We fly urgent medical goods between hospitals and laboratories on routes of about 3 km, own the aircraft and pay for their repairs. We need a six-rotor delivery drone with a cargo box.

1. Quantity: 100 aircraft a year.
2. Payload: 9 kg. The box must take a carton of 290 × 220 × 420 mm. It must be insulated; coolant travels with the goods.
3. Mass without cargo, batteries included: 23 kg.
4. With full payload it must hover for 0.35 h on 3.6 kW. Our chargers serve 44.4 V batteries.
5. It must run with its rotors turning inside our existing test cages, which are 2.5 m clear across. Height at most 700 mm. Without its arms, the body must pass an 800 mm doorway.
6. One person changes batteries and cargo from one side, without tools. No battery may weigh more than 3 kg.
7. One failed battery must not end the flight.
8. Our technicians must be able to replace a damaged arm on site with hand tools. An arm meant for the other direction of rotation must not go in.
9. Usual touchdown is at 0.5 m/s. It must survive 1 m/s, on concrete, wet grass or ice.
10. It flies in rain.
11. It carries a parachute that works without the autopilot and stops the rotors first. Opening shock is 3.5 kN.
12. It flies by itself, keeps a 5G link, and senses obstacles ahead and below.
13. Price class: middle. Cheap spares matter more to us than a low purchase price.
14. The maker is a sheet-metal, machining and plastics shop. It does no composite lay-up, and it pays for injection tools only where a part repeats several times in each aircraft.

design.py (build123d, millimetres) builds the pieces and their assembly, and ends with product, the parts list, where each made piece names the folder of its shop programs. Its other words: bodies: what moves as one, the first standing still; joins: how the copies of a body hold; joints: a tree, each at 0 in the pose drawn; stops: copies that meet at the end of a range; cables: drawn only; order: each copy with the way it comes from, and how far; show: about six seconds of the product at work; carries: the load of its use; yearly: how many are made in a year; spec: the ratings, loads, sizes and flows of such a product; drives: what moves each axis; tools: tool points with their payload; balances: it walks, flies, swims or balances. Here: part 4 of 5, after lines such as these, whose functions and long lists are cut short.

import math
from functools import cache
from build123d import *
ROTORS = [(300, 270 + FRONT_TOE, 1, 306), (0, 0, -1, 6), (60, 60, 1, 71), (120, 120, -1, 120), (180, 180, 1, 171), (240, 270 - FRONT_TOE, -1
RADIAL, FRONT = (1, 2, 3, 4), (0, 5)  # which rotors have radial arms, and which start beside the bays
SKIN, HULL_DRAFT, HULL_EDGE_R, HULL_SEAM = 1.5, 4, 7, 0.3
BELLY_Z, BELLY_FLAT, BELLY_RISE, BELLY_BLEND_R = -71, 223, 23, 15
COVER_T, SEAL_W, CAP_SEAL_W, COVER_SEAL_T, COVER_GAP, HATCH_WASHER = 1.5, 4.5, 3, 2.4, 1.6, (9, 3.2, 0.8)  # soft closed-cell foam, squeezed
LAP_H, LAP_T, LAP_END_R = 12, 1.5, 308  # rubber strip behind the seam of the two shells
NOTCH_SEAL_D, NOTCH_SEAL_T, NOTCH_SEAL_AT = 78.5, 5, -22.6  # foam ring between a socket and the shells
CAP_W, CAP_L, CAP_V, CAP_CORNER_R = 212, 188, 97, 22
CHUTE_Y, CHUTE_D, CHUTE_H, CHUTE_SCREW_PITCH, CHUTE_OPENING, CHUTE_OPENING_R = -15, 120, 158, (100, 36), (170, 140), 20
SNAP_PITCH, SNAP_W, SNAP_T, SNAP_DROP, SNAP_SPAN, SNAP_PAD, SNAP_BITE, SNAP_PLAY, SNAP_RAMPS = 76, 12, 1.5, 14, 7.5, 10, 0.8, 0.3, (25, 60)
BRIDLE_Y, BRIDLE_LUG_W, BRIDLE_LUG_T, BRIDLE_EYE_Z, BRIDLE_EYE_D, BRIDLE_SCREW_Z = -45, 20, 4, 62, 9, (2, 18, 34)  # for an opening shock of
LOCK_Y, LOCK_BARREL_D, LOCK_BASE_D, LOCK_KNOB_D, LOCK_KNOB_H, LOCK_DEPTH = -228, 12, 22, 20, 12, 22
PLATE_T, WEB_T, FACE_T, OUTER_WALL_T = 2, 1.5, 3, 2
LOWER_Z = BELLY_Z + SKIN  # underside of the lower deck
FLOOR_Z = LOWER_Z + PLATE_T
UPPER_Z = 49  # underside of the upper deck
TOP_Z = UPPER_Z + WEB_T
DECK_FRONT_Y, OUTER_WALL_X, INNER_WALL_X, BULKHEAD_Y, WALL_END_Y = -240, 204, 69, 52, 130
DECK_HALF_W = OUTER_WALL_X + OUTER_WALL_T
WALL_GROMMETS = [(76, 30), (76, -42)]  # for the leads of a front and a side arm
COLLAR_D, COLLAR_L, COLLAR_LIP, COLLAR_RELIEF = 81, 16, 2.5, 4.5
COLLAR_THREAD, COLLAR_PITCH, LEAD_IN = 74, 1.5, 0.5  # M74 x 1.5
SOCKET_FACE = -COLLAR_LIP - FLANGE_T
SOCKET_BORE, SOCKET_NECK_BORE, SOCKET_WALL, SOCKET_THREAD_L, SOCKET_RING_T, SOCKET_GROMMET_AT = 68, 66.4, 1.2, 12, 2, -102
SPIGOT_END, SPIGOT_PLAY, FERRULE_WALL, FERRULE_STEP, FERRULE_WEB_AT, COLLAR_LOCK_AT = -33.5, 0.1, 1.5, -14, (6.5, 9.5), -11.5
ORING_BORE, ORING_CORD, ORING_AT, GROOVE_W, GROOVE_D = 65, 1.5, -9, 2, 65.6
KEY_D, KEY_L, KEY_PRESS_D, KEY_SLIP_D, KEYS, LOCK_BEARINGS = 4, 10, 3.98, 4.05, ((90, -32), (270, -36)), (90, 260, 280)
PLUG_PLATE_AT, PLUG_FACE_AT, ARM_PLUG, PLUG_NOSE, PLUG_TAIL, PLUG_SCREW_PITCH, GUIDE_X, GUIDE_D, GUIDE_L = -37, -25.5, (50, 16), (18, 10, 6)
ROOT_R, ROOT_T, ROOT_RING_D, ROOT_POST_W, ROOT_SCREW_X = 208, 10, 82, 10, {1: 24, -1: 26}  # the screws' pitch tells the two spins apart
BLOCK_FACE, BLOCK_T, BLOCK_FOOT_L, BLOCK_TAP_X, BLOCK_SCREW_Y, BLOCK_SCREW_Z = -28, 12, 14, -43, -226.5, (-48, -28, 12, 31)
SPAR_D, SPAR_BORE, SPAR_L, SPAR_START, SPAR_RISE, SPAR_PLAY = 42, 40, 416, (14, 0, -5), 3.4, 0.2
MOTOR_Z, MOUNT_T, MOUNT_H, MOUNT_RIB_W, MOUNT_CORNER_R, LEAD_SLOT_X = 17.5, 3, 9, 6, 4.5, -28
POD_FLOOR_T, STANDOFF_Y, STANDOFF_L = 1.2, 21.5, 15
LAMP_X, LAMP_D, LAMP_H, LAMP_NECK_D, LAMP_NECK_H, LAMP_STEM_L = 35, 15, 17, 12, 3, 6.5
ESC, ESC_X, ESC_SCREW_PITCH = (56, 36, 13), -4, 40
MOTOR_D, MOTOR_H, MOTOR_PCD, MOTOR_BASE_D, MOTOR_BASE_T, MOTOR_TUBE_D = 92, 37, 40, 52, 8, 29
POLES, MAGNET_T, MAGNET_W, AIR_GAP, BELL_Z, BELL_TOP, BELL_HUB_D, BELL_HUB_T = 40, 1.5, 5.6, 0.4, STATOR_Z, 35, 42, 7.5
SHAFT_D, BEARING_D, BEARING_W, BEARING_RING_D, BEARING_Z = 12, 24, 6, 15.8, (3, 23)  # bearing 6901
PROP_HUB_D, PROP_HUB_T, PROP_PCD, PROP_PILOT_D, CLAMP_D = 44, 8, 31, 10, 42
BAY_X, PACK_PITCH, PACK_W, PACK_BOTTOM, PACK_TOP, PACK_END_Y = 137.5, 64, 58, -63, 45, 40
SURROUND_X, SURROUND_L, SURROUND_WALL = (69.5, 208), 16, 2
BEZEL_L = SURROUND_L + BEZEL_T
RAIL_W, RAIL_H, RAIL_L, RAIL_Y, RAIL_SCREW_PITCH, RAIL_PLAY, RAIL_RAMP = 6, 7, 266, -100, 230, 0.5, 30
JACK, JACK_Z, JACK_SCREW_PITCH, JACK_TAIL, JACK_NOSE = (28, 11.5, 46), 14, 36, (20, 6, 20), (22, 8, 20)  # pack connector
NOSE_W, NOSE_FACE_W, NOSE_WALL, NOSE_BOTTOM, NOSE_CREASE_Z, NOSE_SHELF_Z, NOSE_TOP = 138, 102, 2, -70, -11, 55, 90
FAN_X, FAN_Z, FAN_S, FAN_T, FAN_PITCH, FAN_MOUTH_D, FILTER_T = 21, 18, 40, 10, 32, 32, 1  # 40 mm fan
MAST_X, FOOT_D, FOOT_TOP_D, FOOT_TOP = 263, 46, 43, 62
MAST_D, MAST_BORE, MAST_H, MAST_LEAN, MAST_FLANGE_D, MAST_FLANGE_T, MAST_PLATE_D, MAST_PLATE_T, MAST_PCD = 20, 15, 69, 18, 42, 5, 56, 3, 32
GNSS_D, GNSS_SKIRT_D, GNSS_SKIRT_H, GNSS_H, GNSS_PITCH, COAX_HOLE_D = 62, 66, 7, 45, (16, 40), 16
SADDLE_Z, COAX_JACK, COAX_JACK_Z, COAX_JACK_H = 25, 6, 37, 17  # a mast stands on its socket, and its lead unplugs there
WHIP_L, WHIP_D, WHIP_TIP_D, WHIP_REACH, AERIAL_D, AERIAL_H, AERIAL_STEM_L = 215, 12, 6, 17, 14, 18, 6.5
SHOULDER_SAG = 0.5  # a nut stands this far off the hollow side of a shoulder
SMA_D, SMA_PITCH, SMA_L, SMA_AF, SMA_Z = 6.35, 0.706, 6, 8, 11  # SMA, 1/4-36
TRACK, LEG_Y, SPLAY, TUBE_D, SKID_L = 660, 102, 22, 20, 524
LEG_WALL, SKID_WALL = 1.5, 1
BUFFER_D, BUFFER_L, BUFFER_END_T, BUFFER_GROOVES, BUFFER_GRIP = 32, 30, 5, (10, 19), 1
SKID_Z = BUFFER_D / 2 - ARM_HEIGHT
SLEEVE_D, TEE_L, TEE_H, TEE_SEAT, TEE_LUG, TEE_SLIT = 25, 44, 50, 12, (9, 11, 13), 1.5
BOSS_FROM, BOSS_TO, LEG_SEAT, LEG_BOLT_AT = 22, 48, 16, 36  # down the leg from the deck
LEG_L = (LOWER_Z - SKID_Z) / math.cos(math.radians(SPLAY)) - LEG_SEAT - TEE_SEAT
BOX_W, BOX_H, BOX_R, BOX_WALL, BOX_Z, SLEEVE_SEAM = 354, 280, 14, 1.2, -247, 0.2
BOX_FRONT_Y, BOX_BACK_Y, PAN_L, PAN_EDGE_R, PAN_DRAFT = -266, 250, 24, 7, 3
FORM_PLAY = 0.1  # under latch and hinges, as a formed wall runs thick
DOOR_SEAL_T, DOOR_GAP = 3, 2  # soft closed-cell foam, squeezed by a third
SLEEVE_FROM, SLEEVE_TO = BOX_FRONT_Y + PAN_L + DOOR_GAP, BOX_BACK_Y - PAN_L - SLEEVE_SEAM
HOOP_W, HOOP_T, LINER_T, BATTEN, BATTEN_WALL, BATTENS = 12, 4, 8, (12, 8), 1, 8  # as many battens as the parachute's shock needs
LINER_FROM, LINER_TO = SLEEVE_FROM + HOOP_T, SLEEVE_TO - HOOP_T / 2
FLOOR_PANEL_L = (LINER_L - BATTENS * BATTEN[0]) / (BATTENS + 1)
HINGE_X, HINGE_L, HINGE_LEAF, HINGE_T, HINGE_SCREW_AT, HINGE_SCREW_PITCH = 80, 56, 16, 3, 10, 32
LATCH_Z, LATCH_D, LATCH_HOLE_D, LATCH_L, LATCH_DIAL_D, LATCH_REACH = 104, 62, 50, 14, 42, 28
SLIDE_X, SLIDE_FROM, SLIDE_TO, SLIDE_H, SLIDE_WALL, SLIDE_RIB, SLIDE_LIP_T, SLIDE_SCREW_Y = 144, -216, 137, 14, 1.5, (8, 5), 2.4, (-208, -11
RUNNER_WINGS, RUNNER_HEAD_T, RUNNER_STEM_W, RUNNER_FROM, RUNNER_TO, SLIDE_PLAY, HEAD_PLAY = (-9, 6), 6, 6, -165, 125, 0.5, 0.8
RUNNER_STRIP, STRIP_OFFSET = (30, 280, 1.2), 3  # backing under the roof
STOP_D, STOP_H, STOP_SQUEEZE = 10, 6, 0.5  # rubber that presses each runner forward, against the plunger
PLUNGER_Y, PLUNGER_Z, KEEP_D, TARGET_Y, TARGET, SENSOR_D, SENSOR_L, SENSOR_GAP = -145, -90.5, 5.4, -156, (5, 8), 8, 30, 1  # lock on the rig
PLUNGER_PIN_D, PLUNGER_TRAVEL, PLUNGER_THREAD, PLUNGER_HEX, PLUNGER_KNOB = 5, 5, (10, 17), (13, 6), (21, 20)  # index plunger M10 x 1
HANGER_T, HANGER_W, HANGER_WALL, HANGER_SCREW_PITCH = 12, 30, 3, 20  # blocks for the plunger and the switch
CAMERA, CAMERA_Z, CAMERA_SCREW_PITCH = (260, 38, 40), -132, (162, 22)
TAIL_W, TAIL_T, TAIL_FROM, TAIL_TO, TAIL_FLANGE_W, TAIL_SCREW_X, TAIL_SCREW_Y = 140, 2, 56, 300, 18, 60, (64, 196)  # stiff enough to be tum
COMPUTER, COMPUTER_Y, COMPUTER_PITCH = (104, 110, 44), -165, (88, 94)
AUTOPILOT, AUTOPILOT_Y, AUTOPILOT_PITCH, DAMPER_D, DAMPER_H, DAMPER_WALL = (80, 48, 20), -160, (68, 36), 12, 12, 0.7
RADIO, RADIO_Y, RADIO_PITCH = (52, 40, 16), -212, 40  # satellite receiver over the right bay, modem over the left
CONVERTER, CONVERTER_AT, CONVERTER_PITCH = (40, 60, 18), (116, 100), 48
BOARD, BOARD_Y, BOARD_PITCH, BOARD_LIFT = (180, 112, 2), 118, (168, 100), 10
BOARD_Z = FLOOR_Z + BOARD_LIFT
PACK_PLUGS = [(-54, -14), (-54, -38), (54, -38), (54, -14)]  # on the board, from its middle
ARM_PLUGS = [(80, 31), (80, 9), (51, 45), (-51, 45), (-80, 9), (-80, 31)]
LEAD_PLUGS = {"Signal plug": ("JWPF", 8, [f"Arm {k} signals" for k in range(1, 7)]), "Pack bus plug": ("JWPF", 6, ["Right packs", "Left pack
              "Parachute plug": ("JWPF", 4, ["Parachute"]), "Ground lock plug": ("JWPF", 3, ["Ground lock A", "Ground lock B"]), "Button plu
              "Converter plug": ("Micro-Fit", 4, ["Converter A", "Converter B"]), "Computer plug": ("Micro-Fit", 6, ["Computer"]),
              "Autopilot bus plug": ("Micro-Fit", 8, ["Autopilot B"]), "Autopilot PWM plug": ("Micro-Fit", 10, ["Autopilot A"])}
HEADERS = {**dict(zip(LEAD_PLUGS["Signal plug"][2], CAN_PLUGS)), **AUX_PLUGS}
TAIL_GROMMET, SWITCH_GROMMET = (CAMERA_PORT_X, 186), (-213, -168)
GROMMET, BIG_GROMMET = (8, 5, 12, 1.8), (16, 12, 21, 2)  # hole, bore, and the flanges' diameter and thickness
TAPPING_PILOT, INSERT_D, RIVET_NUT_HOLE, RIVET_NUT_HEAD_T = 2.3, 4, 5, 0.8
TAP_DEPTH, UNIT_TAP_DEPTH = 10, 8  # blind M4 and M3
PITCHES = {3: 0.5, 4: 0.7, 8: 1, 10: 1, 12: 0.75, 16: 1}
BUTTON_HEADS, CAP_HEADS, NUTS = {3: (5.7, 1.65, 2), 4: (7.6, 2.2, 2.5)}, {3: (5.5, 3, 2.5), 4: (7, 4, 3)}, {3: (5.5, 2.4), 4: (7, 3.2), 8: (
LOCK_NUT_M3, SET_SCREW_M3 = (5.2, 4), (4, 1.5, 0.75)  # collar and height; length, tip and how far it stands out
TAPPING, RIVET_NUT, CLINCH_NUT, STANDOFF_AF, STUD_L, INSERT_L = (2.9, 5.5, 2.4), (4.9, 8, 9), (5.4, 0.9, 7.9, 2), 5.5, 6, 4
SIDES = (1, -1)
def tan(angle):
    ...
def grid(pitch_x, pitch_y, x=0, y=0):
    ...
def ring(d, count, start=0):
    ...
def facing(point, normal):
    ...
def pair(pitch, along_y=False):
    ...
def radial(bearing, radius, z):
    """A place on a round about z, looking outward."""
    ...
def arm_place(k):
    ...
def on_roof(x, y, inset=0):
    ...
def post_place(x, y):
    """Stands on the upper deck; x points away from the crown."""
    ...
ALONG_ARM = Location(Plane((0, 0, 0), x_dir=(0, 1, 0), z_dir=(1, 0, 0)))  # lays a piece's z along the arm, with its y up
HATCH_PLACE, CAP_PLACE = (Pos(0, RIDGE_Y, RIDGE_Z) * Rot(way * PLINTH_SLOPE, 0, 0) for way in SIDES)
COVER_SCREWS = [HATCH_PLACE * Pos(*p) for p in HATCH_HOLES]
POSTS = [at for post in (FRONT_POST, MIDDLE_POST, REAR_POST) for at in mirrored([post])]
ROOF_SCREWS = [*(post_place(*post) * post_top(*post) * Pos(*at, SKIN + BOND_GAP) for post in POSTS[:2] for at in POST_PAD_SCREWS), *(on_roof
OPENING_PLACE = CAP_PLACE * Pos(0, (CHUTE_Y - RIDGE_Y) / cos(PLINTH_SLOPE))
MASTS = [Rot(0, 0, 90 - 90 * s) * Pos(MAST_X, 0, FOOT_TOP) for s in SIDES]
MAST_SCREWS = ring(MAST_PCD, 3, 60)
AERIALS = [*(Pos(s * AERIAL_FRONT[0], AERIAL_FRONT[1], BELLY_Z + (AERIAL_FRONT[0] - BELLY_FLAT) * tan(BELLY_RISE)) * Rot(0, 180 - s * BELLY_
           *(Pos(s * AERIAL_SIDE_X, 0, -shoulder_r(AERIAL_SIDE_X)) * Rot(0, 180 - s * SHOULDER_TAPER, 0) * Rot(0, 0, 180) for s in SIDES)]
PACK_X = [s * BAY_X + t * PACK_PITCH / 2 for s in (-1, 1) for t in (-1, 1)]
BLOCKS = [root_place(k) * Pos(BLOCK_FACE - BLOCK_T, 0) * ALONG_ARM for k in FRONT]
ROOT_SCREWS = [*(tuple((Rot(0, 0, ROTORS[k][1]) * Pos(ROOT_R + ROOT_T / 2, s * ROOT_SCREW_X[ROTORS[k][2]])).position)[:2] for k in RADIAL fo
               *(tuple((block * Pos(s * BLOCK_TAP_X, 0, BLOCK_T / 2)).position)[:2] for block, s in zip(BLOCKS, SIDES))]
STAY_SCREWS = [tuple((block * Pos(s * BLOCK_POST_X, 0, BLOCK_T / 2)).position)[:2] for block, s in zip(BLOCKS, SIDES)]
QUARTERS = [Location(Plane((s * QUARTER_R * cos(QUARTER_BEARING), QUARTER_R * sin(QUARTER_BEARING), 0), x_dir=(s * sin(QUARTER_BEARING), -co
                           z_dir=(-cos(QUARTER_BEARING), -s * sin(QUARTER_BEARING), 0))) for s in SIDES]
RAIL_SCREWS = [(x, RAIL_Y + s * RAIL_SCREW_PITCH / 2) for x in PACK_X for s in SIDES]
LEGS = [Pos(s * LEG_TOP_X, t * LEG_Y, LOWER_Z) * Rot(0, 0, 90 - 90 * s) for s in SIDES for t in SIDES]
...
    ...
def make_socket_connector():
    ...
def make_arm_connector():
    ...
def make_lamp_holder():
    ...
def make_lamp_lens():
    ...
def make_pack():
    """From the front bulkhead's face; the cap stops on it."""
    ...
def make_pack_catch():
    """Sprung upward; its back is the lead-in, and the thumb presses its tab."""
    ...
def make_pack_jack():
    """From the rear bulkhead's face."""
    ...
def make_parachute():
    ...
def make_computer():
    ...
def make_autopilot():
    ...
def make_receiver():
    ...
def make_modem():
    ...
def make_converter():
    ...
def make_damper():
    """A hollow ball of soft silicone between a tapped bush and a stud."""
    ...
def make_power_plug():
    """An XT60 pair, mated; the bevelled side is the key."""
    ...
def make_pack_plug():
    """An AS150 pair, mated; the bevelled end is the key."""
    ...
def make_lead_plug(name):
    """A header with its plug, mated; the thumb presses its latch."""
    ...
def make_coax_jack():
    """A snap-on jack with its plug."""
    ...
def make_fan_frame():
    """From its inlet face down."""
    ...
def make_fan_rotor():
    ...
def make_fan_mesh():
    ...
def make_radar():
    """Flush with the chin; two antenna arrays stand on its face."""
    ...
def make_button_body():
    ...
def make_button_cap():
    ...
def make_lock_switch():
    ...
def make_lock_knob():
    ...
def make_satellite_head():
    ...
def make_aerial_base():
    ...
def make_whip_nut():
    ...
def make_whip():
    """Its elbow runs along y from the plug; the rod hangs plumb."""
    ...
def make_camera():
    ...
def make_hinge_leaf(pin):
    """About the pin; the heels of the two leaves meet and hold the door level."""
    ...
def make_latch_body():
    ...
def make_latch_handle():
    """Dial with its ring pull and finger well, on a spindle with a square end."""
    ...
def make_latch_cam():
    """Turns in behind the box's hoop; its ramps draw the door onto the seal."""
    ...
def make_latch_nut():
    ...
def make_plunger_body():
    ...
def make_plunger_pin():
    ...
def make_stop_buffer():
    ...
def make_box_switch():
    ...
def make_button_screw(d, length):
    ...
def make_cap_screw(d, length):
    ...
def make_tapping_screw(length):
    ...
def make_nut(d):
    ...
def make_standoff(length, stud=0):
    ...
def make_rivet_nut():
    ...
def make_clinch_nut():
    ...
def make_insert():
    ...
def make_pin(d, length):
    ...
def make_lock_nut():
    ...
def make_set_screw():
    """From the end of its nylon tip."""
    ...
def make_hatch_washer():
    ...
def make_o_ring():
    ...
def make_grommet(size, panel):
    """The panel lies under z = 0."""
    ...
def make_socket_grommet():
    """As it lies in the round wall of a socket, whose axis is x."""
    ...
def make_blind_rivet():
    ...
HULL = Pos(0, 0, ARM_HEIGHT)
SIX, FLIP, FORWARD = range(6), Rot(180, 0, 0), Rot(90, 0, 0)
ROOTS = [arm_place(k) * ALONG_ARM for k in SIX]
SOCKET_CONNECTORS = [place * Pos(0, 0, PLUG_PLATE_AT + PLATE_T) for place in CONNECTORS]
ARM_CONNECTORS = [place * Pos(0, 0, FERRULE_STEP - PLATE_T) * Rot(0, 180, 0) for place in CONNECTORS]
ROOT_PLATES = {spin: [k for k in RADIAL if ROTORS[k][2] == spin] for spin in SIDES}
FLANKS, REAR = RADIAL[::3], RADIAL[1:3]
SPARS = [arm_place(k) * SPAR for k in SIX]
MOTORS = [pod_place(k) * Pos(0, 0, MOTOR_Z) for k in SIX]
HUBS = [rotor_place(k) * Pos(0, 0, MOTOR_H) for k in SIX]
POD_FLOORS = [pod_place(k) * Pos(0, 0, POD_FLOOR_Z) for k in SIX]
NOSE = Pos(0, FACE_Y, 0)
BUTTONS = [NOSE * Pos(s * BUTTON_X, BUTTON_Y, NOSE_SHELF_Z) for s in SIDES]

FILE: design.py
WHIPS = [Pos((base * Pos(0, AERIAL_D / 2, SMA_Z)).position) * Rot(0, 0, turn) for base, turn in zip(AERIALS, (0, 0, 180, 180))]
TEES = [Pos(s * TRACK / 2, t * LEG_Y, SKID_Z) * Rot(0, 0, 90 - 90 * s) * Rot(0, -SPLAY, 0) for s in SIDES for t in SIDES]
BOARD_TOP = Pos(0, BOARD_Y, BOARD_Z + BOARD[2])
BOX = Pos(0, 0, BOX_Z)
DOOR, BACK = BOX * Pos(0, BOX_FRONT_Y + PAN_L, FORM_PLAY + DOOR_GAP / 2 * tan(PAN_DRAFT)) * FORWARD, BOX * Pos(0, BOX_BACK_Y - PAN_L, 0) * Rot(-90, 0, 0)
LATCH = DOOR * Pos(0, LATCH_Z, PAN_L + FORM_PLAY)
BOX_LEAVES = [BOX * Pos(s * HINGE_X, HINGE_Y, -BOX_H / 2 - HINGE_T) for s in SIDES]
DOOR_LEAVES = [leaf * Rot(-PAN_DRAFT, 0, 0) * Rot(0, 0, 180) for leaf in BOX_LEAVES]
BOX_RAILS, RUNNERS = ([Pos(s * SLIDE_X, 0, z) for s in SIDES] for z in (BELLY_Z, BOX_TOP))
HANGERS = [Pos(x - HANGER_T / 2, y, PLUNGER_Z) * ALONG_ARM for x, y in HANGER_AT]
PLUNGER, SENSOR = HANGERS[0] * Pos(0, 0, HANGER_T), facing((-SLIDE_X - RUNNER_STEM_W / 2 - SENSOR_GAP, TARGET_Y, PLUNGER_Z), (-1, 0, 0))
CAP = CAP_PLACE * Pos(0, CAP_V, COVER_GAP)
SNAPS = [OPENING_PLACE * Rot(0, 0, 90 * k) * Pos(CHUTE_OPENING[k % 2] / 2 - SNAP_PLAY, along, COVER_GAP) for k in range(4) for along, _ in pair(SNAP_PITCH)]
BRIDLE_LUGS = [Pos(s * INNER_WALL_X, BRIDLE_Y) * Rot(0, 0, 90 + 90 * s) * ALONG_ARM for s in SIDES]
BOTH_FLANKS = [Pos(), Rot(0, 180, 0)]
LINER_Y, BOX_FLOOR = (LINER_FROM + LINER_TO) / 2, BOX_WALL - BOX_H / 2


def above(points, z):
    return [Pos(*p, z) for p in points]


def below(points, z):
    return [Pos(*p, z) * FLIP for p in points]


def on_each(bases, places):
    return [base * place for base in bases for place in places]


def shifted(places, z):
    return [place * Pos(0, 0, z) for place in places]


def buffer_place(side, end):
    return Pos(side * TRACK / 2, end * (SKID_L / 2 + BUFFER_END_T), SKID_Z) * Rot(90 * end, 0, 0)


HINGE_HOLES = [(x, HINGE_SCREW_AT) for x, _ in pair(HINGE_SCREW_PITCH)]
PLACES = {
    "Upper shell": [Pos()], "Lower shell": [Pos()], "Lower deck": [Pos(0, 0, LOWER_Z)], "Upper deck": [Pos(0, 0, UPPER_Z)],
    "Tail strip": [Pos()], "Quarter strip": BOTH_FLANKS, "Flank strip": BOTH_FLANKS, "Notch seal": shifted(ROOTS, NOTCH_SEAL_AT),
    "Hatch": shifted([HATCH_PLACE], COVER_GAP), "Hatch seal": [HATCH_PLACE], "Parachute cap": [CAP], "Cap seal": [OPENING_PLACE], "Cap snap": SNAPS,
    "Rivet nut": COVER_SCREWS, "Cover washer": shifted(COVER_SCREWS, RIVET_NUT_HEAD_T), "Cover screw": shifted(COVER_SCREWS, COVER_GAP + COVER_T),
    **{name: [post_place(*at) for at in POSTS[2 * k:2 * k + 2]] for k, name in enumerate(("Front post", "Roof post", "Rear post"))},
    "Roof screw": ROOF_SCREWS, "Post screw": below(POSTS, UPPER_Z),
    "Outer wall": [Pos(x, 0, 0) * ALONG_ARM for x in (OUTER_WALL_X, -DECK_HALF_W)],
    "Inner wall": [Pos(x, 0, 0) * ALONG_ARM for x in (INNER_WALL_X, -INNER_WALL_X - WEB_T)],

    "Rear bulkhead": [Pos(0, BULKHEAD_Y + WEB_T, 0) * FORWARD], "Front bulkhead": [Pos(0, DECK_FRONT_Y, 0) * FORWARD],
    "Quarter web": shifted(QUARTERS, -WEB_T / 2), "Wall grommet": [facing((s * DECK_HALF_W, y, z), (s, 0, 0)) for s in SIDES for y, z in WALL_GROMMETS],
    "Bridle lug": BRIDLE_LUGS, "Lug screw": on_each(BRIDLE_LUGS, below([(0, z) for z in BRIDLE_SCREW_Z], -WEB_T)),
    "Pack rail": [*(Pos(x, RAIL_Y, FLOOR_Z) for x in PACK_X), *(Pos(x, RAIL_Y, UPPER_Z) * FLIP for x in PACK_X)],
    "Rail screw": below(RAIL_SCREWS, LOWER_Z) + above(RAIL_SCREWS, TOP_Z),
    **{name: [Rot(0, 0, ROTORS[k][1]) * Pos(ROOT_R, 0) * ALONG_ARM for k in ROOT_PLATES[spin]] for name, spin in (("Root plate", 1), ("Clockwise root plate", -1))},
    "Front block": BLOCKS[:1], "Left front block": BLOCKS[1:], "Root screw": below(ROOT_SCREWS, LOWER_Z) + above(ROOT_SCREWS, TOP_Z), "Stay screw": above(STAY_SCREWS, TOP_Z),
    "Block screw": [facing((s * OUTER_WALL_X, BLOCK_SCREW_Y, z), (-s, 0, 0)) for s in SIDES for z in BLOCK_SCREW_Z],
    "Long socket": [ROOTS[k] for k in RADIAL], "Short socket": [ROOTS[k] for k in FRONT], "Socket grommet": [ROOTS[k] * LEAD_HOLE for k in FLANKS],
    "Key": shifted([ROOTS[k] * place for k in RADIAL for place in SOCKET_KEYS], -KEY_L), "Socket pin": shifted([ROOTS[k] * place for k in RADIAL for place in SOCKET_LOCKS], -KEY_L),
    "Front key": shifted([ROOTS[k] * radial(bearing, ROOT_RING_D / 2, at) for k in FRONT for bearing, at in KEYS], -KEY_L),
    "Plug plate": shifted(ROOTS, PLUG_PLATE_AT), "Socket connector": SOCKET_CONNECTORS, "Socket connector screw": on_each(SOCKET_CONNECTORS, below(pair(PLUG_SCREW_PITCH), -PLATE_T)),
    # arms
    "Collar": ROOTS, "Collar screw": on_each(ROOTS, [COLLAR_LOCK]), "Ferrule": ROOTS, "O-ring": shifted(ROOTS, ORING_AT), "Ferrule screw": on_each(ROOTS, ROOT_SCREW_PLACES),
    "Left arm half": [arm_place(k) for k in SIX], "Right arm half": [arm_place(k) for k in SIX], "Motor mount": MOTORS,
    "Arm plate": shifted(ROOTS, FERRULE_STEP - PLATE_T), "Arm connector": ARM_CONNECTORS, "Arm connector screw": on_each(ARM_CONNECTORS, below(pair(PLUG_SCREW_PITCH), -PLATE_T)),
    "Spar": SPARS, "Spar rivet": on_each(SPARS, [*SLEEVE_RIVETS, *(Pos(0, 0, SPAR_L) * place for place in PLUG_RIVETS)]),
    "Motor base": MOTORS, "Stator": MOTORS, "Winding": MOTORS, "Bell": shifted(HUBS, -MOTOR_H), "Magnet ring": shifted(HUBS, -MOTOR_H),
    "Bearing outer ring": on_each(MOTORS, [Pos(0, 0, z) for z in BEARING_Z]), "Bearing inner ring": on_each(MOTORS, [Pos(0, 0, z) for z in BEARING_Z]),
    "Motor screw": on_each(MOTORS, below(ring(MOTOR_PCD, 4, 45), -MOUNT_T)),
    "Anticlockwise propeller": HUBS[0::2], "Clockwise propeller": HUBS[1::2], "Propeller clamp": shifted(HUBS, PROP_HUB_T),
    "Propeller screw": on_each(HUBS, above(ring(PROP_PCD, 4, 45), PROP_HUB_T + PLATE_T)),
    "Pod standoff": on_each(MOTORS, below(pair(2 * STANDOFF_Y, True), -MOUNT_H)), "Pod floor": POD_FLOORS, "Floor screw": on_each(POD_FLOORS, below(pair(2 * STANDOFF_Y, True), 0)),
    "Motor controller": on_each(POD_FLOORS, [Pos(ESC_X, 0, POD_FLOOR_T)]), "Controller screw": on_each(POD_FLOORS, below(ESC_SCREWS, 0)),
    "Lamp holder": on_each(POD_FLOORS, [Pos(LAMP_X, 0)]), "Lamp lens": on_each(POD_FLOORS, [Pos(LAMP_X, 0)]), "Lamp nut": on_each(POD_FLOORS, [Pos(LAMP_X, 0, POD_FLOOR_T)]),
    # face
    "Nose": [NOSE], "Radar": [NOSE * RADAR_PLACE],
    "Fan mesh": shifted(on_each([NOSE], FANS), -NOSE_WALL), "Fan frame": shifted(on_each([NOSE], FANS), -NOSE_WALL - FILTER_T),
    "Fan rotor": shifted(on_each([NOSE], FANS), -NOSE_WALL - FILTER_T), "Fan screw": on_each(on_each([NOSE], FANS), above(grid(FAN_PITCH, FAN_PITCH), 0)),
    "Fan nut": on_each(on_each([NOSE], FANS), below(grid(FAN_PITCH, FAN_PITCH), -NOSE_WALL - FILTER_T - FAN_T)),
    "Power button body": BUTTONS[:1], "Power button": BUTTONS[:1], "Start button body": BUTTONS[1:], "Start button": BUTTONS[1:],
    "Button nut": [button * Pos(0, 0, -NOSE_WALL) * FLIP for button in BUTTONS],
    "Right surround": [NOSE], "Left surround": [NOSE], "Bay frame": [NOSE * Pos(s * BAY_X, -SURROUND_L) * FORWARD for s in SIDES],
    "Frame screw": [NOSE * Pos(x, -BEZEL_L, z) * FORWARD for x, z in BEZEL_SCREWS],
    "Pack": [NOSE * Pos(x, 0) for x in PACK_X], "Pack catch": [NOSE * Pos(x, 0) for x in PACK_X],
    "Pack connector": [Pos(x, BULKHEAD_Y, JACK_Z) for x in PACK_X], "Connector screw": [Pos(x, BULKHEAD_Y + WEB_T, z) * Rot(-90, 0, 0) for x, z in JACK_SCREWS],
    # electrics
    "Power board": [Pos(0, BOARD_Y, BOARD_Z)], "Board standoff": above(BOARD_SCREWS, FLOOR_Z), "Board screw": below(BOARD_SCREWS, LOWER_Z) + above(BOARD_SCREWS, BOARD_Z + BOARD[2]),
    "Pack plug": [BOARD_TOP * Pos(x, y) * Rot(0, 0, 180 * (x < 0)) for x, y in PACK_PLUGS], "Power plug": on_each([BOARD_TOP], above(ARM_PLUGS, 0)),
    **{name: [BOARD_TOP * Pos(*HEADERS[header]) for header in headers] for name, (_, _, headers) in LEAD_PLUGS.items()},
    "Computer": [Pos(0, COMPUTER_Y, FLOOR_Z)], "Converter": [Pos(s * CONVERTER_AT[0], CONVERTER_AT[1], FLOOR_Z) for s in SIDES], "Unit screw": below(UNIT_SCREWS, LOWER_Z),
    "Autopilot": [Pos(0, AUTOPILOT_Y, TOP_Z + DAMPER_H)], "Damper": above(DAMPERS, TOP_Z), "Damper screw": below(DAMPERS, UPPER_Z),
    "Satellite receiver": [Pos(BAY_X, RADIO_Y, TOP_Z)], "Modem": [Pos(-BAY_X, RADIO_Y, TOP_Z)], "Radio screw": below(RADIO_SCREWS, UPPER_Z),
    "Parachute": [Pos(0, CHUTE_Y, FLOOR_Z)], "Parachute screw": below(CHUTE_SCREWS, LOWER_Z),
    "Ground lock switch": [on_roof(0, LOCK_Y)], "Ground lock knob": [on_roof(0, LOCK_Y)], "Ground lock nut": [on_roof(0, LOCK_Y, SKIN) * FLIP],
    "Mast saddle": MASTS, "Mast insert": on_each(MASTS, SADDLE_INSERTS), "Coax jack": shifted(MASTS, COAX_JACK_Z - FOOT_TOP),
    "Mast foot": MASTS, "Mast": MASTS, "Mast screw": on_each(MASTS, above(MAST_SCREWS, MAST_FLANGE_T)),
    "Satellite head": on_each(MASTS, [MAST_TOP]), "Head screw": on_each(on_each(MASTS, [MAST_TOP]), below(grid(*GNSS_PITCH), -MAST_PLATE_T)),
    "Aerial base": AERIALS, "Aerial nut": [base * Pos(0, 0, -SKIN - sag) * FLIP for base, sag in zip(AERIALS, (0, 0, SHOULDER_SAG, SHOULDER_SAG))], "Whip": WHIPS, "Whip plug": WHIPS,
    "Camera bracket": [Pos(0, 0, BELLY_Z)], "Clinch nut": below(TAIL_SCREWS, BELLY_Z - TAIL_T), "Tail screw": above(TAIL_SCREWS, FLOOR_Z),
    "Camera": [Pos(0, TAIL_TO, CAMERA_Z)], "Camera screw": [Pos(x, TAIL_TO - TAIL_T, CAMERA_Z + z) * FORWARD for x, z in CAMERA_SCREWS],
    "Grommet": below([TAIL_GROMMET, SWITCH_GROMMET], BELLY_Z),
    # landing gear
    "Leg bracket": LEGS, "Bracket screw": above(LEG_SCREWS, FLOOR_Z), "Upright screw": above(UPRIGHT_SCREWS, TOP_Z),
    "Leg": shifted(on_each(LEGS, [DOWN_LEG]), LEG_SEAT),
    "Leg bolt": on_each(LEGS, [LEG_BOLT]), "Leg nut": on_each(LEGS, [LEG_BOLT * Pos(0, 0, -SLEEVE_D) * FLIP]),
    "Tee": TEES, "Tee screw": on_each(TEES, [TEE_SCREW]), "Tee nut": on_each(TEES, [TEE_SCREW * Pos(0, 0, -TEE_LUG[1]) * FLIP]),
    "Skid": [Pos(s * TRACK / 2, 0, SKID_Z) * FORWARD for s in SIDES],
    "Black buffer": [buffer_place(s, -s) for s in SIDES], "Red buffer": [buffer_place(s, s) for s in SIDES],
    # cargo box and its mount
    "Box rail": BOX_RAILS, "Rail funnel": on_each(BOX_RAILS, [Pos(0, SLIDE_FROM)]), "Box rail screw": above(SLIDE_SCREWS, FLOOR_Z),
    "Stop screw": above(STOP_SCREWS, FLOOR_Z), "Stop buffer": above(STOP_SCREWS, BELLY_Z - SLIDE_RIB[1] - STOP_H),
    "Plunger block": HANGERS[:1], "Switch block": HANGERS[1:], "Hanger screw": above(HANGER_SCREWS, FLOOR_Z),
    "Plunger body": [PLUNGER], "Plunger pin": [PLUNGER], "Box switch": [SENSOR], "Rail nut": [HANGERS[1] * FLIP],
    "Box sleeve": [BOX], "Box back": [BACK], "Box hoop": [BOX * Pos(0, y, 0) * FORWARD for y in (LINER_FROM, LINER_TO + HOOP_T)],
    "Door seal": [BOX * Pos(0, SLEEVE_FROM, 0) * FORWARD], "Box door": [DOOR],
    "End liner": [place * Pos(0, 0, PAN_L - BOX_WALL - LINER_T) for place in (DOOR, BACK)],
    "Side liner": [BOX * Pos(s * (BOX_W / 2 - BOX_WALL), LINER_Y) * Rot(0, -90 * s, 0) for s in SIDES], "Roof liner": [BOX * Pos(0, LINER_Y, -BOX_FLOOR - LINER_T)],
    "Floor liner": [BOX * Pos(0, LINER_Y + (k - BATTENS / 2) * (FLOOR_PANEL_L + BATTEN[0]), BOX_FLOOR) for k in range(BATTENS + 1)],
    "Batten": [BOX * Pos(0, LINER_Y + (k - (BATTENS - 1) / 2) * (FLOOR_PANEL_L + BATTEN[0]), BOX_FLOOR + BATTEN[1] / 2) for k in range(BATTENS)],
    "Box runner": RUNNERS, "Runner strip": [RUNNERS[0] * Pos(0, 0, -BOX_WALL - RUNNER_STRIP[2]), RUNNERS[1] * Pos(0, 0, -BOX_WALL) * Rot(0, 180, 0)],
    "Runner screw": below(RUNNER_SCREWS, BOX_TOP - BOX_WALL - RUNNER_STRIP[2]), "Switch target": [RUNNERS[1] * RUNNER_TARGET * Pos(0, 0, -RUNNER_STEM_W)],
    "Box leaf": BOX_LEAVES, "Door leaf": DOOR_LEAVES, "Hinge screw": on_each(BOX_LEAVES + DOOR_LEAVES, below(HINGE_HOLES, 0)),
    "Hinge nut": on_each(BOX_LEAVES, above(HINGE_HOLES, HINGE_T + BOX_WALL)) + on_each(DOOR_LEAVES, above(HINGE_HOLES, HINGE_T + FORM_PLAY + BOX_WALL)),
    "Latch body": [LATCH], "Latch handle": [LATCH], "Latch cam": [LATCH], "Latch nut": [LATCH * Pos(0, 0, -BOX_WALL - FORM_PLAY) * FLIP],
}


def copies(name, piece):
    return [HULL * place * piece for place in PLACES[name]]


if __name__ == "__main__":
    assembly = Compound(children=[
        *copies("Upper shell", make_upper_shell()),  # Upper shell
        *copies("Lower shell", make_lower_shell()),  # Lower shell
        *copies("Tail strip", make_tail_strip()),  # Tail strip
        *copies("Quarter strip", make_quarter_strip()),  # Quarter strip
        *copies("Flank strip", make_flank_strip()),  # Flank strip
        *copies("Notch seal", make_notch_seal()),  # Notch seal
        *copies("Lower deck", make_lower_deck()),  # Lower deck
        *copies("Upper deck", make_upper_deck()),  # Upper deck
        *copies("Hatch", make_hatch()),  # Hatch
        *copies("Hatch seal", make_hatch_seal()),  # Hatch seal
        *copies("Parachute cap", make_chute_cap()),  # Parachute cap
        *copies("Cap seal", make_cap_seal()),  # Cap seal
        *copies("Cap snap", make_cap_snap()),  # Cap snap
        *copies("Rivet nut", make_rivet_nut()),  # Rivet nut
        *copies("Cover washer", make_hatch_washer()),  # Cover washer
        *copies("Cover screw", make_button_screw(3, 12)),  # Cover screw
        *copies("Front post", make_front_post()),  # Front post
        *copies("Roof post", make_roof_post()),  # Roof post
        *copies("Rear post", make_rear_post()),  # Rear post
        *copies("Roof screw", make_tapping_screw(9.5)),  # Roof screw
        *copies("Post screw", make_tapping_screw(9.5)),  # Post screw
        *copies("Outer wall", make_outer_wall()),  # Outer wall
        *copies("Wall grommet", make_grommet(BIG_GROMMET, OUTER_WALL_T)),  # Wall grommet
        *copies("Inner wall", make_inner_wall()),  # Inner wall
        *copies("Bridle lug", make_bridle_lug()),  # Bridle lug
        *copies("Lug screw", make_button_screw(4, 8)),  # Lug screw
        *copies("Quarter web", make_quarter_web()),  # Quarter web
        *copies("Rear bulkhead", make_rear_bulkhead()),  # Rear bulkhead
        *copies("Front bulkhead", make_front_bulkhead()),  # Front bulkhead
        *copies("Pack rail", make_pack_rail()),  # Pack rail
        *copies("Rail screw", make_tapping_screw(8)),  # Rail screw
        *copies("Root plate", make_root_plate(1)),  # Root plate
        *copies("Clockwise root plate", make_root_plate(-1)),  # Clockwise root plate
        *copies("Front block", make_front_block()),  # Front block
        *copies("Left front block", make_left_front_block()),  # Left front block
        *copies("Root screw", make_button_screw(4, 10)),  # Root screw
        *copies("Stay screw", make_button_screw(4, 10)),  # Stay screw
        *copies("Block screw", make_button_screw(4, 10)),  # Block screw
        *copies("Long socket", make_long_socket()),  # Long socket
        *copies("Short socket", make_short_socket()),  # Short socket
        *copies("Socket grommet", make_socket_grommet()),  # Socket grommet
        *copies("Socket pin", make_pin(KEY_D, KEY_L)),  # Socket pin
        *copies("Key", make_pin(KEY_D, KEY_L)),  # Key
        *copies("Front key", make_pin(KEY_D, KEY_L)),  # Front key
        *copies("Plug plate", make_plug_plate()),  # Plug plate
        *copies("Socket connector", make_socket_connector()),  # Socket connector
        *copies("Socket connector screw", make_button_screw(3, 6)),  # Socket connector screw
        *copies("Arm plate", make_arm_plate()),  # Arm plate
        *copies("Arm connector", make_arm_connector()),  # Arm connector
        *copies("Arm connector screw", make_button_screw(3, 6)),  # Arm connector screw
        *copies("Collar", make_collar()),  # Collar
        *copies("Collar screw", make_set_screw()),  # Collar screw
        *copies("Ferrule", make_ferrule()),  # Ferrule
        *copies("O-ring", make_o_ring()),  # O-ring
        *copies("Ferrule screw", make_button_screw(3, 6)),  # Ferrule screw
        *copies("Spar", make_spar()),  # Spar
        *copies("Spar rivet", make_blind_rivet()),  # Spar rivet
        *copies("Left arm half", make_arm_left()),  # Left arm half
        *copies("Right arm half", make_arm_right()),  # Right arm half
        *copies("Motor mount", make_motor_mount()),  # Motor mount
        *copies("Motor base", make_motor_base()),  # Motor base
        *copies("Stator", make_stator()),  # Stator
        *copies("Winding", make_winding()),  # Winding
        *copies("Bell", make_bell()),  # Bell
        *copies("Magnet ring", make_magnet_ring()),  # Magnet ring
        *copies("Bearing outer ring", make_bearing_outer()),  # Bearing outer ring
        *copies("Bearing inner ring", make_bearing_inner()),  # Bearing inner ring
        *copies("Motor screw", make_button_screw(4, 10)),  # Motor screw
        *copies("Anticlockwise propeller", make_propeller(1)),  # Anticlockwise propeller
        *copies("Clockwise propeller", make_propeller(-1)),  # Clockwise propeller
        *copies("Propeller clamp", make_prop_clamp()),  # Propeller clamp
        *copies("Propeller screw", make_button_screw(4, 16)),  # Propeller screw
        *copies("Pod standoff", make_standoff(STANDOFF_L, STUD_L)),  # Pod standoff
        *copies("Pod floor", make_pod_floor()),  # Pod floor
        *copies("Floor screw", make_button_screw(3, 6)),  # Floor screw
        *copies("Motor controller", make_controller()),  # Motor controller
        *copies("Controller screw", make_button_screw(3, 6)),  # Controller screw
        *copies("Lamp holder", make_lamp_holder()),  # Lamp holder
        *copies("Lamp lens", make_lamp_lens()),  # Lamp lens
        *copies("Lamp nut", make_nut(8)),  # Lamp nut
        *copies("Nose", make_nose()),  # Nose
        *copies("Radar", make_radar()),  # Radar
        *copies("Fan mesh", make_fan_mesh()),  # Fan mesh
        *copies("Fan frame", make_fan_frame()),  # Fan frame
        *copies("Fan rotor", make_fan_rotor()),  # Fan rotor
        *copies("Fan screw", make_button_screw(3, 16)),  # Fan screw
        *copies("Fan nut", make_nut(3)),  # Fan nut
        *copies("Power button body", make_button_body()),  # Power button body
        *copies("Power button", make_button_cap()),  # Power button
        *copies("Start button body", make_button_body()),  # Start button body
        *copies("Start button", make_button_cap()),  # Start button
        *copies("Button nut", make_nut(16)),  # Button nut

        *copies("Right surround", make_surround_right()),  # Right surround
        *copies("Left surround", make_surround_left()),  # Left surround
        *copies("Bay frame", make_bay_frame()),  # Bay frame
        *copies("Frame screw", make_cap_screw(3, 25)),  # Frame screw
        *copies("Pack", make_pack()),  # Pack
        *copies("Pack catch", make_pack_catch()),  # Pack catch
        *copies("Pack connector", make_pack_jack()),  # Pack connector
        *copies("Connector screw", make_button_screw(3, 8)),  # Connector screw
        *copies("Power board", make_power_board()),  # Power board
        *copies("Board standoff", make_standoff(BOARD_LIFT)),  # Board standoff
        *copies("Board screw", make_button_screw(3, 6)),  # Board screw
        *copies("Pack plug", make_pack_plug()),  # Pack plug
        *copies("Power plug", make_power_plug()),  # Power plug
        *copies("Signal plug", make_lead_plug("Signal plug")),  # Signal plug
        *copies("Pack bus plug", make_lead_plug("Pack bus plug")),  # Pack bus plug
        *copies("Parachute plug", make_lead_plug("Parachute plug")),  # Parachute plug
        *copies("Ground lock plug", make_lead_plug("Ground lock plug")),  # Ground lock plug
        *copies("Button plug", make_lead_plug("Button plug")),  # Button plug
        *copies("Converter plug", make_lead_plug("Converter plug")),  # Converter plug
        *copies("Computer plug", make_lead_plug("Computer plug")),  # Computer plug
        *copies("Autopilot bus plug", make_lead_plug("Autopilot bus plug")),  # Autopilot bus plug
        *copies("Autopilot PWM plug", make_lead_plug("Autopilot PWM plug")),  # Autopilot PWM plug
        *copies("Computer", make_computer()),  # Computer
        *copies("Converter", make_converter()),  # Converter
        *copies("Unit screw", make_button_screw(3, 8)),  # Unit screw
        *copies("Autopilot", make_autopilot()),  # Autopilot
        *copies("Damper", make_damper()),  # Damper
        *copies("Damper screw", make_button_screw(3, 6)),  # Damper screw
        *copies("Satellite receiver", make_receiver()),  # Satellite receiver
        *copies("Modem", make_modem()),  # Modem
        *copies("Radio screw", make_button_screw(3, 6)),  # Radio screw
        *copies("Parachute", make_parachute()),  # Parachute
        *copies("Parachute screw", make_button_screw(4, 10)),  # Parachute screw
        *copies("Ground lock switch", make_lock_switch()),  # Ground lock switch
        *copies("Ground lock knob", make_lock_knob()),  # Ground lock knob
        *copies("Ground lock nut", make_nut(12)),  # Ground lock nut
        *copies("Mast saddle", make_mast_saddle()),  # Mast saddle
        *copies("Coax jack", make_coax_jack()),  # Coax jack
        *copies("Mast foot", make_mast_foot()),  # Mast foot
        *copies("Mast", make_mast()),  # Mast
        *copies("Mast insert", make_insert()),  # Mast insert
        *copies("Mast screw", make_button_screw(3, 30)),  # Mast screw
        *copies("Satellite head", make_satellite_head()),  # Satellite head
        *copies("Head screw", make_button_screw(3, 8)),  # Head screw
        *copies("Aerial base", make_aerial_base()),  # Aerial base
        *copies("Aerial nut", make_nut(8)),  # Aerial nut
        *copies("Whip", make_whip()),  # Whip
        *copies("Whip plug", make_whip_nut()),  # Whip plug
        *copies("Camera bracket", make_camera_bracket()),  # Camera bracket
        *copies("Clinch nut", make_clinch_nut()),  # Clinch nut
        *copies("Tail screw", make_button_screw(4, 8)),  # Tail screw
        *copies("Camera", make_camera()),  # Camera
        *copies("Camera screw", make_button_screw(4, 8)),  # Camera screw
        *copies("Grommet", make_grommet(GROMMET, SKIN)),  # Grommet
        *copies("Leg bracket", make_leg_bracket()),  # Leg bracket
        *copies("Bracket screw", make_button_screw(4, 10)),  # Bracket screw
        *copies("Upright screw", make_button_screw(4, 10)),  # Upright screw
        *copies("Leg", make_leg()),  # Leg
        *copies("Leg bolt", make_cap_screw(4, 30)),  # Leg bolt
        *copies("Leg nut", make_nut(4)),  # Leg nut
        *copies("Tee", make_tee()),  # Tee
        *copies("Tee screw", make_cap_screw(3, 16)),  # Tee screw
        *copies("Tee nut", make_lock_nut()),  # Tee nut
        *copies("Skid", make_skid()),  # Skid
        *copies("Black buffer", make_buffer()),  # Black buffer
        *copies("Red buffer", make_buffer()),  # Red buffer
        *copies("Box rail", make_box_rail()),  # Box rail
        *copies("Rail funnel", make_rail_funnel()),  # Rail funnel
        *copies("Box rail screw", make_button_screw(4, 8)),  # Box rail screw
        *copies("Stop screw", make_button_screw(4, 16)),  # Stop screw
        *copies("Stop buffer", make_stop_buffer()),  # Stop buffer
        *copies("Plunger block", make_plunger_block()),  # Plunger block
        *copies("Switch block", make_switch_block()),  # Switch block
        *copies("Hanger screw", make_button_screw(4, 10)),  # Hanger screw
        *copies("Plunger body", make_plunger_body()),  # Plunger body
        *copies("Plunger pin", make_plunger_pin()),  # Plunger pin
        *copies("Rail nut", make_nut(8)),  # Rail nut
        *copies("Box switch", make_box_switch()),  # Box switch
        *copies("Box sleeve", make_box_sleeve()),  # Box sleeve
        *copies("Box back", make_box_back()),  # Box back
        *copies("Box hoop", make_box_hoop()),  # Box hoop
        *copies("Door seal", make_door_seal()),  # Door seal
        *copies("Box door", make_box_door()),  # Box door
        *copies("End liner", make_end_liner()),  # End liner
        *copies("Side liner", make_side_liner()),  # Side liner
        *copies("Roof liner", make_roof_liner()),  # Roof liner
        *copies("Floor liner", make_floor_liner()),  # Floor liner
        *copies("Batten", make_batten()),  # Batten
        *copies("Box runner", make_box_runner()),  # Box runner
        *copies("Runner strip", make_runner_strip()),  # Runner strip
        *copies("Runner screw", make_tapping_screw(13)),  # Runner screw
        *copies("Switch target", make_pin(*TARGET)),  # Switch target
        *copies("Box leaf", make_hinge_leaf(True)),  # Box leaf
        *copies("Door leaf", make_hinge_leaf(False)),  # Door leaf
        *copies("Hinge screw", make_button_screw(3, 10)),  # Hinge screw
        *copies("Hinge nut", make_lock_nut()),  # Hinge nut
        *copies("Latch body", make_latch_body()),  # Latch body
        *copies("Latch handle", make_latch_handle()),  # Latch handle
        *copies("Latch cam", make_latch_cam()),  # Latch cam
        *copies("Latch nut", make_latch_nut()),  # Latch nut
    ])


# ---- Pieces ----
def made(folder, material, finish, **more):
    return {"folder": folder, "material": material, "finish": finish, **more}


def bought(name, material, finish, grams, *threads, **more):
    return {"bought": name, "material": material, "finish": finish, "grams": grams, **({"threads": list(threads)} if threads else {}), **more}


def thread(male, d, start, end, pitch=None):
    return {"male": male, "d": d, "pitch": pitch or PITCHES[d], "from": list(start), "to": list(end)}


def tapped(d, points, z=0, depth=UNIT_TAP_DEPTH):
    return [thread(False, d, (*p, z), (*p, z + depth)) for p in points]


def on_axis(male, d, start, end, pitch=None):
    return thread(male, d, (0, 0, start), (0, 0, end), pitch)


AL, AL_SHEET, WHITE, BLACK, ORANGE = "aluminium 6061-T6", "aluminium 5052-H32", "#f1f1ee plastic", "black plastic", "#f55a08 plastic"
SOCKET_THREAD = on_axis(True, COLLAR_THREAD, SOCKET_FACE, SOCKET_FACE - SOCKET_THREAD_L, COLLAR_PITCH)
MOTOR = "brushless outrunner motor 8318, 100 KV, 44.4 V, 55 A peak, with two sealed 6901 bearings"
PACK = "lithium-ion flight battery 12S 44.4 V 9 Ah, 100 A for 30 s, slide-in case with sprung catch, protection board, thermistor and two-way switch"
FAN = "axial fan 40 x 40 x 10, 12 V 1 W, 11 m3/h"
LAMP = "LED navigation lamp 12 V 1 W, M8 x 1 stem"
POWER_BUTTON, START_BUTTON = (f"sealed dome push button, {metal}, M16 x 1 barrel, momentary, 12 V 3 A, with plug-in lead" for metal in ("aluminium", "brass"))
GROUND_LOCK = "rotary switch 12 mm, two poles, two positions with detent, 2 A, IP67, with knob and plug-in base"
WHIP = "5G whip antenna 215 mm, right-angle SMA plug"
HINGE = "stop hinge 56, glass-filled nylon, steel pin, stops at 90 degrees"
FLUSH_LATCH = "flush quarter-turn latch 62 mm with detent and stops, 50 mm cut-out"
INDEX_PLUNGER = "index plunger M10x1, pin 5, travel 5, no rest position"
LAP_STRIP, CARBON = f"self-adhesive sealing strip {LAP_H} x {LAP_T}, EPDM, off the roll", ("carbon fibre laminate", "#17181b plastic")
RACK_CONNECTOR = "floating rack connector {}, 2 poles 80 A and 7 signal pins, with guide pin and bush"
# Every machine screw and plain nut goes in with thread locker; the joins list it for the lamps' nuts only
SCREWS = {
    "ISO7380 M3x6": ["Ferrule screw", "Floor screw", "Controller screw", "Board screw", "Damper screw", "Radio screw", "Socket connector screw", "Arm connector screw"],
    "ISO7380 M3x8": ["Connector screw", "Unit screw", "Head screw"], "ISO7380 M3x10": ["Hinge screw"], "ISO7380 M3x12": ["Cover screw"], "ISO7380 M3x16": ["Fan screw"],
    "ISO7380 M3x30": ["Mast screw"], "ISO4762 M3x16": ["Tee screw"], "ISO4762 M3x25": ["Frame screw"], "ISO7380 M4x8": ["Box rail screw", "Tail screw", "Camera screw", "Lug screw"],
    "ISO7380 M4x10": ["Root screw", "Stay screw", "Block screw", "Motor screw", "Parachute screw", "Bracket screw", "Upright screw", "Hanger screw"],
    "ISO7380 M4x16": ["Propeller screw", "Stop screw"], "ISO4762 M4x30": ["Leg bolt"],
    "TAPPING 2.9x8": ["Rail screw"], "TAPPING 2.9x9.5": ["Roof screw", "Post screw"], "TAPPING 2.9x13": ["Runner screw"],
    "ISO10511 M3": ["Tee nut", "Hinge nut"], "ISO4032 M3": ["Fan nut"], "ISO4032 M4": ["Leg nut"], "ISO4035 M8x1": ["Lamp nut", "Aerial nut", "Rail nut"],
    "INSERT M3x4": ["Mast insert"], "CLINCH M4": ["Clinch nut"], f"ISO2338 {KEY_D}x{KEY_L}": ["Key", "Front key", "Socket pin"], f"ORING {ORING_BORE}x{ORING_CORD}": ["O-ring"],
}
PIECES = {
    "Upper shell": made("upper_shell", "ASA", WHITE), "Lower shell": made("lower_shell", "ASA", WHITE),
    "Hatch": made("hatch", "ASA", WHITE), "Parachute cap": made("chute_cap", "ASA", WHITE),
    "Hatch seal": made("hatch_seal", "foam", "white foam"), "Cap seal": made("cap_seal", "foam", "white foam"), "Notch seal": made("notch_seal", "foam", "white foam"),
    "Cap snap": made("cap_snap", "PA12", WHITE), "Front post": made("front_post", "PA12", WHITE), "Rear post": made("rear_post", "PA12", WHITE),
    "Roof post": made("roof_post", "PA12", WHITE), "Nose": made("nose", "PA12", WHITE), "Bay frame": made("bay_frame", "acetal (POM)", BLACK),
    "Right surround": made("surround_right", "PA12", WHITE), "Left surround": made("surround_left", "PA12", WHITE),
    "Mast saddle": made("mast_saddle", "PA12", WHITE), "Mast foot": made("mast_foot", "PA12", WHITE), "Mast": made("mast", "PA12", BLACK),
    "Lower deck": made("lower_deck", AL, "aluminium"), "Upper deck": made("upper_deck", AL, "aluminium"),
    "Outer wall": made("outer_wall", AL, "aluminium"), "Inner wall": made("inner_wall", AL, "aluminium"),
    "Rear bulkhead": made("rear_bulkhead", AL, "aluminium"), "Front bulkhead": made("front_bulkhead", AL, "black anodised"),
    "Quarter web": made("quarter_web", AL, "aluminium"), "Bridle lug": made("bridle_lug", AL, "aluminium"), "Pack rail": made("pack_rail", "acetal (POM)", BLACK),
    "Root plate": made("root_plate", AL, "aluminium"), "Clockwise root plate": made("clockwise_root_plate", AL, "aluminium"),
    "Front block": made("front_block", AL, "aluminium"), "Left front block": made("left_front_block", AL, "aluminium"),
    "Long socket": made("long_socket", AL, "aluminium", threads=[SOCKET_THREAD]), "Short socket": made("short_socket", AL, "aluminium", threads=[SOCKET_THREAD]),
    "Collar": made("collar", AL, "aluminium", threads=[on_axis(False, COLLAR_THREAD, -COLLAR_L, -COLLAR_LIP - COLLAR_RELIEF, COLLAR_PITCH)]),
    "Ferrule": made("ferrule", AL, "aluminium"), "Plug plate": made("plug_plate", "ASA", BLACK), "Arm plate": made("arm_plate", "ASA", BLACK),
    "Left arm half": made("arm_left", "ASA", WHITE), "Right arm half": made("arm_right", "ASA", WHITE),
    "Motor mount": made("motor_mount", AL, "clear anodised"), "Pod floor": made("pod_floor", AL_SHEET, "white paint"), "Propeller clamp": made("prop_clamp", AL, "black anodised"),
    "Leg bracket": made("leg_bracket", "aluminium 7075-T6", "black anodised"),
    # The carbon tubes come cut to length; legs and spars are drilled with their fittings
    "Spar": bought(f"roll-wrapped carbon tube {SPAR_D} x {SPAR_BORE}, {SPAR_L} long", *CARBON, 83),
    "Leg": bought(f"roll-wrapped carbon tube {TUBE_D} x {TUBE_D - 2 * LEG_WALL:g}, {LEG_L:.0f} long", *CARBON, 47),
    "Skid": bought(f"roll-wrapped carbon tube {TUBE_D} x {TUBE_D - 2 * SKID_WALL}, {SKID_L} long", *CARBON, 48),
    "Tee": made("tee", "PA12", BLACK), "Black buffer": made("buffer", "rubber EPDM", "black rubber"), "Red buffer": made("buffer", "rubber EPDM", "#b01c22 rubber"),
    "Box sleeve": made("box_sleeve", "ASA", ORANGE), "Box back": made("box_back", "ASA", ORANGE), "Box door": made("box_door", "ASA", ORANGE),
    "Box hoop": made("box_hoop", "ASA", ORANGE), "Door seal": made("door_seal", "foam", "#f55a08 foam"),
    "Side liner": made("side_liner", "foam", "white foam"), "Roof liner": made("roof_liner", "foam", "white foam"),
    "Floor liner": made("floor_liner", "foam", "white foam"), "End liner": made("end_liner", "foam", "white foam"),
    "Batten": made("batten", "aluminium 6063-T6", "aluminium"),
    "Box rail": made("box_rail", "aluminium 6063-T6", "black anodised"), "Rail funnel": made("rail_funnel", "PA12", BLACK),
    "Plunger block": made("plunger_block", AL, "aluminium", threads=[on_axis(False, PLUNGER_THREAD[0], 0, HANGER_T)]),
    "Switch block": made("switch_block", "acetal (POM)", BLACK, threads=[on_axis(False, SENSOR_D, 0, HANGER_T)]),
    "Box runner": made("box_runner", "acetal (POM)", BLACK), "Runner strip": made("runner_strip", AL, "aluminium"),
    "Camera bracket": made("camera_bracket", AL_SHEET, "black anodised"), "Power board": made("power_board", "FR4", "green"),
    "Motor base": bought(MOTOR, "aluminium 7075", "black anodised", 68, *tapped(4, ring(MOTOR_PCD, 4, 45), 0, MOTOR_BASE_T)),
    "Stator": bought(MOTOR, "electrical steel", "dark grey steel", 180), "Winding": bought(MOTOR, "copper", "copper", 120),
    "Bell": bought(MOTOR, "aluminium 7075 on a steel shaft", "black anodised", 98, *tapped(4, ring(PROP_PCD, 4, 45), MOTOR_H, -BELL_HUB_T)),
    "Magnet ring": bought(MOTOR, "neodymium on steel", "nickel", 104),
    "Bearing outer ring": bought(MOTOR, "stainless bearing steel", "stainless steel", 7), "Bearing inner ring": bought(MOTOR, "stainless bearing steel", "stainless steel", 4),
    "Anticlockwise propeller": bought("carbon propeller 30 x 10.5, anticlockwise", "carbon fibre laminate", "#23272e plastic", 100),
    "Clockwise propeller": bought("carbon propeller 30 x 10.5, clockwise", "carbon fibre laminate", "#23272e plastic", 100),
    "Motor controller": bought("field-oriented speed controller 12S, 60 A, 80 A peak, CAN, PWM and two enable inputs, potted with its leads, 12 V lamp output", "aluminium", "black anodised", 70, *tapped(3, pair(ESC_SCREW_PITCH))),
    "Lamp holder": bought(LAMP, "aluminium", "black anodised", 3, on_axis(True, 8, LAMP_STEM_L, 0)), "Lamp lens": bought(LAMP, "PC", "#c9ccd0 plastic", 4),
    "Pod standoff": bought("male-female hexagon standoff M3 x 15 + 6, 5.5 across flats, aluminium", "aluminium", "aluminium", 1.1,
                           on_axis(True, 3, 0, -STUD_L), on_axis(False, 3, STANDOFF_L, STANDOFF_L - STUD_L)),
    "Board standoff": bought("hexagon spacer M3 x 10, tapped through, brass", "brass", "brass", 1.76, on_axis(False, 3, 0, BOARD_LIFT)),
    "Pack": bought(PACK, "cells in a PC-ABS V0 case", "#101114 plastic", 1995), "Pack catch": bought(PACK, "acetal", BLACK, 5),
    "Pack connector": bought("floating blind-mate battery connector, 2 poles 120 A and 4 signal pins", "PA6-GF30 and plated copper", BLACK, 30,
                             *(thread(False, 3, (0, 0, z), (0, -UNIT_TAP_DEPTH, z)) for _, z in pair(JACK_SCREW_PITCH, True))),
    "Power plug": bought("XT60 connector pair, board socket and plug, 60 A", "PA6 and plated brass", "yellow plastic", 7),
    "Pack plug": bought("AS150 connector pair, two poles, board socket and plug, 150 A", "PA6 and plated brass", "yellow plastic", 22),
    **{name: bought(f"JST JWPF connector pair, {poles} poles, sealed and latched, header and plug, 3 A", "PBT and tinned brass", "white plastic", 2 if poles > 4 else 1)
       for name, (series, poles, _) in LEAD_PLUGS.items() if series == "JWPF"},
    **{name: bought(f"Molex Micro-Fit 3.0 connector pair, {poles} poles in two rows, keyed and latched, header and plug, 5 A", "LCP, polyester and gold-plated bronze", BLACK, 2 if poles < 8 else 3)
       for name, (series, poles, _) in LEAD_PLUGS.items() if series == "Micro-Fit"},
    "Socket connector": bought(RACK_CONNECTOR.format("receptacle"), "PA6-GF30 and plated copper", BLACK, 15, *tapped(3, pair(PLUG_SCREW_PITCH), 0, STUD_L)),
    "Arm connector": bought(RACK_CONNECTOR.format("plug"), "PA6-GF30 and plated copper", BLACK, 16, *tapped(3, pair(PLUG_SCREW_PITCH), 0, STUD_L)),
    "Coax jack": bought("MCX coaxial pair, right-angle jack and snap-on plug", "plated brass", "brass", 2),
    "Spar rivet": bought("blind rivet 3.2 x 6, dome, stainless A2, grip 1.5 to 3.5", "stainless steel 304", "stainless steel", 0.6),
    "Stop buffer": bought(f"rubber bush {STOP_D} x 4 x {STOP_H}, 60 Shore A", "rubber", "black rubber", 0.5),
    **{name: bought(LAP_STRIP, "rubber EPDM", "white rubber", grams) for name, grams in (("Tail strip", 7), ("Quarter strip", 7), ("Flank strip", 7))},
    "Collar screw": bought("set screw with nylon tip M3 x 4, socket 1.5", "steel, 45H", "black steel", 0.11, on_axis(True, 3, SET_SCREW_M3[2], SET_SCREW_M3[0])),
    "Cover washer": bought("plastic washer M3, 3.2 x 9 x 0.8, wide, nylon", "PA6", "white plastic", 0.05),
    "Switch target": bought("grooved pin ISO 8740 5 x 8", "zinc steel", "zinc steel", 1.2),
    "Computer": bought("mission and vision computer 12 V 15 W, finned case", "aluminium", "black anodised", 320, *tapped(3, grid(*COMPUTER_PITCH))),
    "Autopilot": bought("flight controller 12 V 3 W, three inertial units, barometer, compass, two supply inputs, two CAN ports, PWM", "aluminium", "dark grey anodised", 90, *tapped(3, grid(*AUTOPILOT_PITCH))),
    # Four dampers carry the autopilot at 21 Hz, half the rotors' speed in hover
    "Damper": bought("hollow ball damper 12 x 12, 0.4 N/mm each way, M3 stud 6 mm and tapped bush", "silicone on aluminium", "grey rubber", 1,
                     on_axis(True, 3, DAMPER_H, DAMPER_H + STUD_L), on_axis(False, 3, 0, STUD_L)),
    "Satellite receiver": bought("dual-antenna RTK satellite receiver 12 V 2 W", "aluminium", "aluminium", 40, *tapped(3, pair(RADIO_PITCH))),
    "Modem": bought("5G modem 12 V 4 W, four antenna ports", "aluminium", "black anodised", 45, *tapped(3, pair(RADIO_PITCH))),
    "Converter": bought("step-down converter 18-60 V to 12 V 5 A, current-limited, potted with its lead", "aluminium", "aluminium", 60, *tapped(3, pair(CONVERTER_PITCH, True))),
    "Parachute": bought("gas-driven parachute launcher for 40 kg, with bridle, its own trigger and cell, and two flight-termination contacts", "nylon canopy in a composite canister", "dark grey plastic", 980,
                        *tapped(4, grid(*CHUTE_SCREW_PITCH), 0, TAP_DEPTH)),
    "Fan frame": bought(FAN, "PBT-GF30", BLACK, 10), "Fan rotor": bought(FAN, "PBT-GF30", "dark grey plastic", 7),
    "Fan mesh": bought("mesh guard for a 40 mm fan", "aluminium", "black anodised", 2),
    "Radar": bought("77 GHz obstacle radar 12 V 2.5 W, sealed panel", "PC-ABS", "#2b2d31 plastic", 55),
    "Power button body": bought(POWER_BUTTON, "aluminium", "black anodised", 8, on_axis(True, 16, 0, -15)), "Power button": bought(POWER_BUTTON, "aluminium", "black anodised", 2),
    "Start button body": bought(START_BUTTON, "brass", "brass", 14, on_axis(True, 16, 0, -15)), "Start button": bought(START_BUTTON, "brass", "brass", 3),
    "Button nut": bought("panel nut M16 x 1", "brass", "nickel", 2.4, on_axis(False, 16, 0, NUTS[16][1])),
    "Ground lock switch": bought(GROUND_LOCK, "zinc", BLACK, 14, on_axis(True, 12, 0, -LOCK_DEPTH)), "Ground lock knob": bought(GROUND_LOCK, "PA6", BLACK, 3),
    "Ground lock nut": bought("panel nut M12 x 0.75", "brass", "nickel", 2, on_axis(False, 12, 0, NUTS[12][1])),
    "Satellite head": bought("active multi-band satellite antenna 66 mm, 5 V", "ASA radome", "#15161a plastic", 70, *tapped(3, grid(*GNSS_PITCH))),
    "Aerial base": bought("right-angle SMA bulkhead base, M8 x 1", "aluminium", "black anodised", 8, on_axis(True, 8, 0, -AERIAL_STEM_L),
                          thread(True, SMA_D, (0, AERIAL_D / 2, SMA_Z), (0, AERIAL_D / 2 + SMA_L, SMA_Z), SMA_PITCH)),
    "Whip": bought(WHIP, "TPE over copper", BLACK, 16), "Whip plug": bought(WHIP, "brass", "brass", 2, thread(False, SMA_D, (0, 1, 0), (0, SMA_L, 0), SMA_PITCH)),
    "Camera": bought("downward stereo camera with laser rangefinder, 12 V 5 W", "aluminium", "black anodised", 280,
                     *(thread(False, 4, (x, 0, z), (x, TAP_DEPTH, z)) for x, z in CAMERA_SCREWS)),
    "Grommet": bought("rubber grommet for an 8 mm hole, 8 x 5, 1.5 mm panel", "rubber", "black rubber", 0.5, flexible=True),
    "Wall grommet": bought("rubber grommet for a 16 mm hole, 16 x 12, 2 mm panel", "rubber", "black rubber", 1.4, flexible=True),
    "Socket grommet": bought("rubber grommet for a 16 mm hole, 16 x 12, 1.5 mm panel", "rubber", "black rubber", 1.4, flexible=True),
    "Rivet nut": bought("blind rivet nut M3, flat head, sheet 0.5-2, steel", "zinc steel", "zinc steel", 0.9, on_axis(False, 3, -4.5, RIVET_NUT_HEAD_T - RIVET_NUT[2])),
    "Plunger body": bought(INDEX_PLUNGER, "zinc steel", "zinc steel", 10, on_axis(True, PLUNGER_THREAD[0], -1, -PLUNGER_THREAD[1])),
    "Plunger pin": bought(INDEX_PLUNGER, "steel pin, blackened, with a pa6 knob", "black", 10),
